Subject: Earth link for three surge arresters

Hello,

We build indoor distribution boards. Many hold three single-pole surge arresters side by side on a 35 mm rail. Our fitters join the earth terminals with two wire links, which is slow, and a link is sometimes left loose. We want a short insulated fork busbar, one pole, three modules: 50,000 a year, at about 0.60 euro each.

The terminals have M6 screws, normally 17.8 mm apart, but modules to DIN 43880 vary from 17.5 to 18 mm. Each terminal takes a flat fork 11 to 12 mm wide, with a slot of 6.1 to 6.5 mm, reaching 13 to 17 mm past the underside of the housing. With the supply off, the fitter slackens the screws but does not take them out.

Below the housings there is 6 mm of height for the bar, and 18 mm from front to back. The cable entries of the next devices start 30 mm to either side of the middle arrester's centre.

One terminal also holds the 16 mm2 earth cable, and the conductor between terminals must have no smaller section. Each arrester can pass a 40 kA surge (8/20 microseconds). Some customers will use the bar on a live 400 V pole at 100 A, end to end, where it may lose 1 W at most. It must be insulated for a 4 kV impulse, including at its ends. The insulation must be self-extinguishing and stay on under a 3 N pull in any direction. The air in the board is at -25 to +50 °C.

We know you as a small maker of wiring accessories with one bench assembler, so please allow no more than 15 seconds of handwork apiece. There is money for one complicated tool; anything else must manage with simple tooling.

Regards,
Purchasing, switchboard works

---

**What the terminals and the board fix**

The three terminals do the clamping, so the bar needs no contact springs or screws. The screws stay in, so each fork needs an open slot. The other fixed points are:

- **Current path:** at least 16 mm2 between terminals, and under 1 W at 100 A from end fork to end fork.
- **Surge:** with the earth cable at an end terminal, two arresters discharge through the last stretch of bar, 80 kA together. I want no joint in that path, so the conductor is one piece.
- **Room:** 6 mm high and 18 mm deep, ending within 30 mm of the centre.
- **Insulation:** 4 kV asks for 3 mm of clearance in air, which matters at the ends.

**Fitting 16 mm2 into 6 mm of height**

| Choice | Option | Result |
|---|---|---|
| Spine | Upright, in one plane with the forks | Two 1 mm walls leave 4 mm of height, so the copper must be 4 mm thick. Stamped prongs of 1.5 thicknesses would be 6 mm wide each, too much for a 12 mm fork. Loses |
| | Lying flat, forks bent up | Height is strip plus walls. Chosen |
| Strip | 1.0 x 16 mm | Spine, bend and fork are 17.8 mm deep before any cover. Loses |
| | 2.0 x 8 mm | Prongs of 1.5 thicknesses, 3 mm, plus a 6.1 mm slot make 12.1 mm. Too wide |
| | 1.6 x 10 mm | 2.4 mm prongs, but 16.0 mm2 with no margin: strip rolled thin falls short. Loses |
| | 1.6 x 10.5 mm | 16.8 mm2, 13.4 mm deep, 2.4 mm prongs. Chosen |
| Insulation | Moulded, with closed ends | A second complicated tool, and the conductor can no longer slide in from an end. Loses |
| | Dipped coating | Three forks to mask on every piece. Loses on labour, which 0.60 euro cannot carry |
| | Open profile, sprung onto the spine | Simple die, no fastener. Chosen |

Copper is the conductor. Common brass has about a quarter of its conductivity and would lose nearly 3 W.

**Forks that suit uneven modules**

The forks stand at 17.75 mm pitch, midway between the smallest and largest modules. The outer screws can then sit 0.25 mm nearer the middle or further out; at 17.8 mm pitch it would be 0.3 mm nearer. I take the widest slot allowed, 6.5 mm, which gives just 0.25 mm a side on a full 6 mm shank. Two 2.4 mm prongs then make a fork 11.3 mm wide. The slot is 7 mm deep with a round bottom, and 1 mm radii on the prong tips lead the screws in.

The loss follows from length over section:

- spine: 35.5/16.8 = 2.11 per mm
- two lugs: 2 x 10.2/18.1 = 1.13 per mm
- prongs, with current entering along them: 2 x 3.5/7.7 = 0.91 per mm

The sum, 4.15 per mm, times 1.72 x 10^-5 ohm mm gives 71 microohms, or 0.71 W at 20 °C. At 70 °C it is about 0.85 W.

For the surge, (80 kA)2 x 14 microseconds is 9 x 10^4 A2s. Spread evenly, that warms the spine by about 2 K and the prongs of the earth fork by about 8 K. Current crowding at the surface will raise both.

**A cover that grips without a fastener**

The cover is a C-shaped profile with a floor, a closed front edge and a top leaf. A curved lip rises behind the forks. The walls are 1 mm and the leaf about 0.9 to 1.2 mm.

The pocket is 11 mm deep for the 10.5 mm spine, between the closed edge and a low rib on the floor. At rest the leaf stands 1.5 mm above the floor, so the 1.6 mm copper must spring it open. It presses 6 mm behind the cover's front face. That lies between the spine's two supports, the floor in front and the rib under the lugs' heels, so the comb does not rock.

I estimate 20 N of pinch at 0.4% strain in the PVC. With friction of 0.3 on two faces, the cover slides at 2 x 0.3 x 20 = 12 N.

The lip stands 0.2 mm behind the forks and stops the comb from backing out. The leaf's edge overhangs the spine's rear edge by about 0.4 mm.

**Ends left open**

The cover is 55 mm long and the spine 49 mm, which leaves the copper 3 mm inside each end. Open ends allow a plain cut profile, and they let the comb in.

**Making 50,000 a year**

| Piece | Material | Process | What it asks of the shape |
|---|---|---|---|
| Comb | Copper ETP, bare | Progressive die on slit coil, then tumbled | One thickness; prongs of 1.5 thicknesses; 0.8 mm root corners; 1.3 mm inside bend radius; forks along the feed, so that bends lie across the grain |
| Cover | Rigid PVC | Extruded, sawn into sticks, parted to length | One section throughout, even walls, rounded corners, open pocket |

The die is the one complicated tool. The spine's front edge runs 1.1 mm past the outer forks, where a carrier holds each end in the die. Tumbling takes off burrs that would shave the cover or hold a fork off its contact face.

A 2 mm router cut parts a 1024 mm stick into 18 covers in one loading. PVC is self-extinguishing and stiff enough to act as the spring, but it must stay below 70 °C.

Nothing is bought in finished. The terminal screws belong to the arresters.

**Sliding the two together**

1. Blow the chips out of the cover and lay it in a nest.
2. Enter the comb from one end, nose first. The nose is the front 1.5 mm of the spine's end, and it passes under the leaf where the pocket is highest. Behind it the end slants back and wedges the leaf up.
3. Lift the first lug onto the rib.
4. Push the comb to a stop that centres it.
5. Check the forks on a three-pin gauge.

**Check against the brief**

| Target | Verdict |
|---|---|
| Pitch 17.8 mm, modules 17.5 to 18 mm | Met at 17.8. Missed at the worst place: 17.5 and 18 mm both take the whole 0.25 mm a side that the slot gives on a full 6 mm shank, so any pitch error or narrower slot falls short. The screw's own play must supply the rest |
| Fork 11 to 12 mm, slot 6.1 to 6.5 mm | Met at nominal size: 11.3 and 6.5 mm. The slot is at its upper limit, so it may only come out narrower |
| Reach 13 to 17 mm | Met: 13.5 mm past the lip, the cover's highest point; 14.2 mm past the front edge |
| Screws stay in | Met: open slots |
| 6 mm high, 18 mm deep | Met: 4.5 and 15.9 mm |
| Clear of cable entries at 30 mm | Met: ends at 27.5 mm |
| 16 mm2 between terminals | Met: the spine has 10.5 x 1.6 = 16.8 mm2, and still 10.5 x 1.55 = 16.3 mm2 in strip rolled 0.05 mm thin. Lugs 18.1 mm2; prongs 7.7 mm2, under the clamp |
| 1 W at 100 A | Met by calculation: 0.85 W at 70 °C, terminal contacts not included |
| 40 kA surge from each arrester | To be tested |
| 4 kV, including the ends | Missed at the worst place: the ends have 3.0 mm only with the comb centred, and any shift, or a cover cut short, eats into it. The side with the lugs is open and relies on the housings |
| Live 400 V pole | Missed with the ends open as supplied: it needs end caps, now left to the fitter |
| -25 to +50 °C | Not shown at 100 A: in 50 °C air the PVC may warm by only 20 K. At about 10 W/m2K the cover's outside, 2 x (15.9 + 4.5) x 55 = 2240 mm2, then sheds 0.45 W of the 0.85 W, and the terminals would have to take the rest. To be tested: PVC below 70 °C at 100 A, and the sprung cover at -25 °C, where PVC turns brittle |
| Self-extinguishing | Met by the choice of PVC |
| Stays on at 3 N | To be tested. Estimated 12 N lengthwise, 4 N at the loosest tolerance; over 20 N toward the lip |
| 15 seconds of handwork | To be tested |
| One complicated tool | Met: the comb's die |
| 0.60 euro | Not costed. Served by bare copper, a plain profile, two pieces and no fastener |

There are two further weak spots. Friction is the only lengthwise hold, and it falls as the PVC relaxes; once fitted, the terminals hold the comb but not the cover. The lugs are also bare between cover and terminal, so the board's front plate has to keep fingers away.

**What is to be done next**

The model below does not have the end caps yet. The first two points hold up its release, the last two only its use on live poles.

1. Close both ends of every cover before delivery, with PVC caps that lock on and keep the copper from sliding: a quarter less grip already turns 4 N into 3 N. The lock has to be worked out: the sawn cover has nothing for a cap to catch on, and there are 2.5 mm between its end and the next cable entry. The caps need a simple mould, and add to handwork and price: check the 15 seconds and the 0.60 euro with caps included.
2. Ask the buyer how far the screws can give. Modules of 17.5 and 18 mm both need just the 0.25 mm there is, and nothing is left for pitch error or a slot stamped narrower.
3. Have the buyer confirm that the plate over a live bar comes off only with a tool.
4. Work out the heat at 100 A in 50 °C air, with terminals and cables included. If the PVC would pass 70 °C, the comb needs more copper, or the cover a plastic that stands more heat.

design.py (build123d, millimetres) builds the pieces and their assembly, and ends with product, the parts list, where each made piece names the folder of its shop programs. Its other words: joins: how the copies of a body hold; flexible: thin and springy; order: each copy with the way it comes from, and how far; part_of: the larger machine; yearly: how many are made in a year; spec: the ratings, loads, sizes and flows of such a product; tools: tool points with their payload.

FILE: design.py
"""Insulated fork busbar, one pole, three modules: a stamped copper comb in an extruded PVC cover."""
from build123d import *

# Forks: "comb fork" (nominally 12 wide, slot 6) for the M6 terminals of DIN 43880 modular devices
FORKS = 3
PITCH = 17.75  # midway between modules of 17.5 and 18
FORK_WIDTH = 11.3
SLOT_WIDTH = 6.5
SLOT_DEPTH = 7
TIP_RADIUS = 1

# Comb
STRIP = 1.6
SPINE_WIDTH = 10.5  # 16.8 mm2 of copper between the forks
RECESS = 3  # the copper ends inside the cover by the clearance for 4 kV
NOSE_WIDTH = 1.5  # the corner of the spine that enters the pocket first
NOSE_SLANT = 0.8  # behind the nose the end falls back, and wedges the leaf up
COMB_HEIGHT = 16.8
BEND_RADIUS = 1.3
ROOT_RADIUS = 0.8  # corners between spine and forks

# Cover, as extruded: leaf and rib stand in the copper by their preload
LENGTH = 55
HEIGHT = 3.8
WALL = 1
LIP_RADIUS = 4
LIP_PLAY = 0.2  # behind the forks
LEAF_WIDTH = 12.3
LEAF_FLAT = 9.5
LEAF_FALL = 0.2
LEAF_EDGE = 0.9
LEAF_BEVEL = 0.4
GRIP_Y = 6  # the leaf presses between the spine's two supports, the floor in front and the rib behind
PINCH = 0.32  # with the rib sprung too, 20 N on the spine at 0.4% strain: the cover slides at about 12 N
RIB_PLAY = 0.2  # behind the spine
RIB_WIDTH = 0.7
RIB_HEIGHT = 0.6
OUTER_RADIUS = 0.5
INNER_RADIUS = 0.3
EDGE_RADIUS = 0.2

FORK_GAP = PITCH - FORK_WIDTH
SPINE_END = LENGTH / 2 - RECESS
COMB_DEPTH = SPINE_WIDTH + BEND_RADIUS + STRIP
COMB_Y = WALL + INNER_RADIUS
WIDTH = COMB_Y + COMB_DEPTH + LIP_PLAY + WALL
LEAF_Z = HEIGHT - WALL
COMB_Z = LEAF_Z - STRIP
GRIP_Z = COMB_Z + STRIP - PINCH
RIB_Y = COMB_Y + SPINE_WIDTH + RIB_PLAY
LIP_Y = WIDTH - LIP_RADIUS


def make_comb():
    """Origin: middle of the spine's lower front edge."""
    with BuildPart() as comb:
        # Strip bent to an L
        with BuildSketch(Plane.YZ) as section:
            Rectangle(COMB_DEPTH, STRIP, align=Align.MIN)
            with Locations((COMB_DEPTH - STRIP, 0)):
                Rectangle(STRIP, COMB_HEIGHT, align=Align.MIN)
            fillet(section.vertices().sort_by_distance((COMB_DEPTH - STRIP, STRIP))[0], BEND_RADIUS)
            fillet(section.vertices().sort_by_distance((COMB_DEPTH, 0))[0], BEND_RADIUS + STRIP)
        extrude(amount=SPINE_END, both=True)
        # Gaps beside the forks, and the slant behind the nose
        with BuildSketch():
            with Locations((0, SPINE_WIDTH + COMB_DEPTH / 2)), GridLocations(PITCH, 0, FORKS + 1, 1):
                RectangleRounded(FORK_GAP, COMB_DEPTH, ROOT_RADIUS)
            root = SPINE_WIDTH + ROOT_RADIUS
            Polygon((SPINE_END, NOSE_WIDTH), (SPINE_END, root), (SPINE_END - NOSE_SLANT, root), align=None)
        extrude(amount=COMB_HEIGHT, mode=Mode.SUBTRACT)
        # Screw slots
        with BuildSketch(Plane.XZ.offset(-COMB_DEPTH)):
            with Locations((0, COMB_HEIGHT)), GridLocations(PITCH, 0, FORKS, 1):
                SlotOverall(2 * SLOT_DEPTH, SLOT_WIDTH, rotation=90)
        extrude(amount=STRIP, mode=Mode.SUBTRACT)
        # Rounded prongs lead the screws in
        fillet(comb.edges().filter_by(Axis.Y).group_by(Axis.Z)[-1], TIP_RADIUS)
    return comb.part


def make_cover():
    """Origin: middle of the lower front edge."""
    with BuildPart() as cover:
        with BuildSketch(Plane.YZ) as section:
            # Floor, closed edge and leaf, whose bevelled edge overhangs the spine
            with BuildLine():
                jaws = Polyline((LEAF_WIDTH, GRIP_Z + LEAF_EDGE), (LEAF_WIDTH - LEAF_BEVEL, GRIP_Z), (GRIP_Y, GRIP_Z),
                                (WALL, LEAF_Z), (WALL, WALL), (LIP_Y, WALL), (LIP_Y, 0), (0, 0), (0, HEIGHT))
                top = Line(jaws @ 1, (LEAF_FLAT, HEIGHT - LEAF_FALL))
                TangentArc(top @ 1, jaws @ 0, tangent=top % 1)
            make_face()
            fillet([v for v in section.vertices() if v.X > LEAF_FLAT + WALL and v.Y > HEIGHT / 2], EDGE_RADIUS)
            fillet(section.vertices().group_by(Axis.X)[1], INNER_RADIUS)
            fillet(section.vertices().group_by(Axis.X)[0], OUTER_RADIUS)
            # Lip: sweeps up and hooks behind the forks
            with BuildLine(mode=Mode.PRIVATE):
                lip = CenterArc((LIP_Y, LIP_RADIUS), LIP_RADIUS - WALL / 2, -90, 90)
            SlotArc(lip, WALL)
            # Rib: ends the pocket behind the spine; the forks cross it, and spring the floor down
            with Locations((RIB_Y, WALL + RIB_HEIGHT)):
                RectangleRounded(RIB_WIDTH, WALL, EDGE_RADIUS, align=(Align.MIN, Align.MAX))
        extrude(amount=LENGTH / 2, both=True)
    return cover.part


if __name__ == "__main__":
    assembly = Compound(children=[
        Location((0, 0, 0)) * make_cover(),  # Cover-1
        Location((0, COMB_Y, COMB_Z)) * make_comb(),  # Comb-1
    ])

product = {
    "name": "Insulated fork busbar, one pole, three modules, 16 mm2",
    "yearly": 50000,
    "pieces": {
        "Comb": {"folder": "comb", "material": "copper ETP", "finish": "copper"},
        "Cover": {"folder": "cover", "material": "PVC", "finish": "#cfd0d2 plastic", "flexible": True},
    },
    "joins": [["Cover-1", "Comb-1", "clamp"]],  # sprung jaws: friction holds the cover lengthwise
    # The nose goes in first and opens the jaws; the first fork is lifted onto the rib
    "order": [{"put": ["Cover-1"]}, {"put": ["Comb-1"], "from": [-1, 0, 0], "travel": LENGTH}],
    "part_of": "set of three surge arresters on a DIN rail",
    "spec": {
        "size": [LENGTH, WIDTH, COMB_Z + COMB_HEIGHT], "grams": 16,
        "mates": [["Comb-1", "comb fork"]],
        # The terminal screws belong to the arresters
        "swap": {"pull": [0, 0, -1], "grip": "Cover-1", "release": "terminal screws", "live": False, "tools": True},
        # As an earth link it is sold with open ends; on a live pole the fitter caps them.
        "volts": 400, "amps": 100, "hz": 50, "ka": 15, "bil_kv": 4, "watts_lost": 0.8, "cooling": "AN",
    },
}
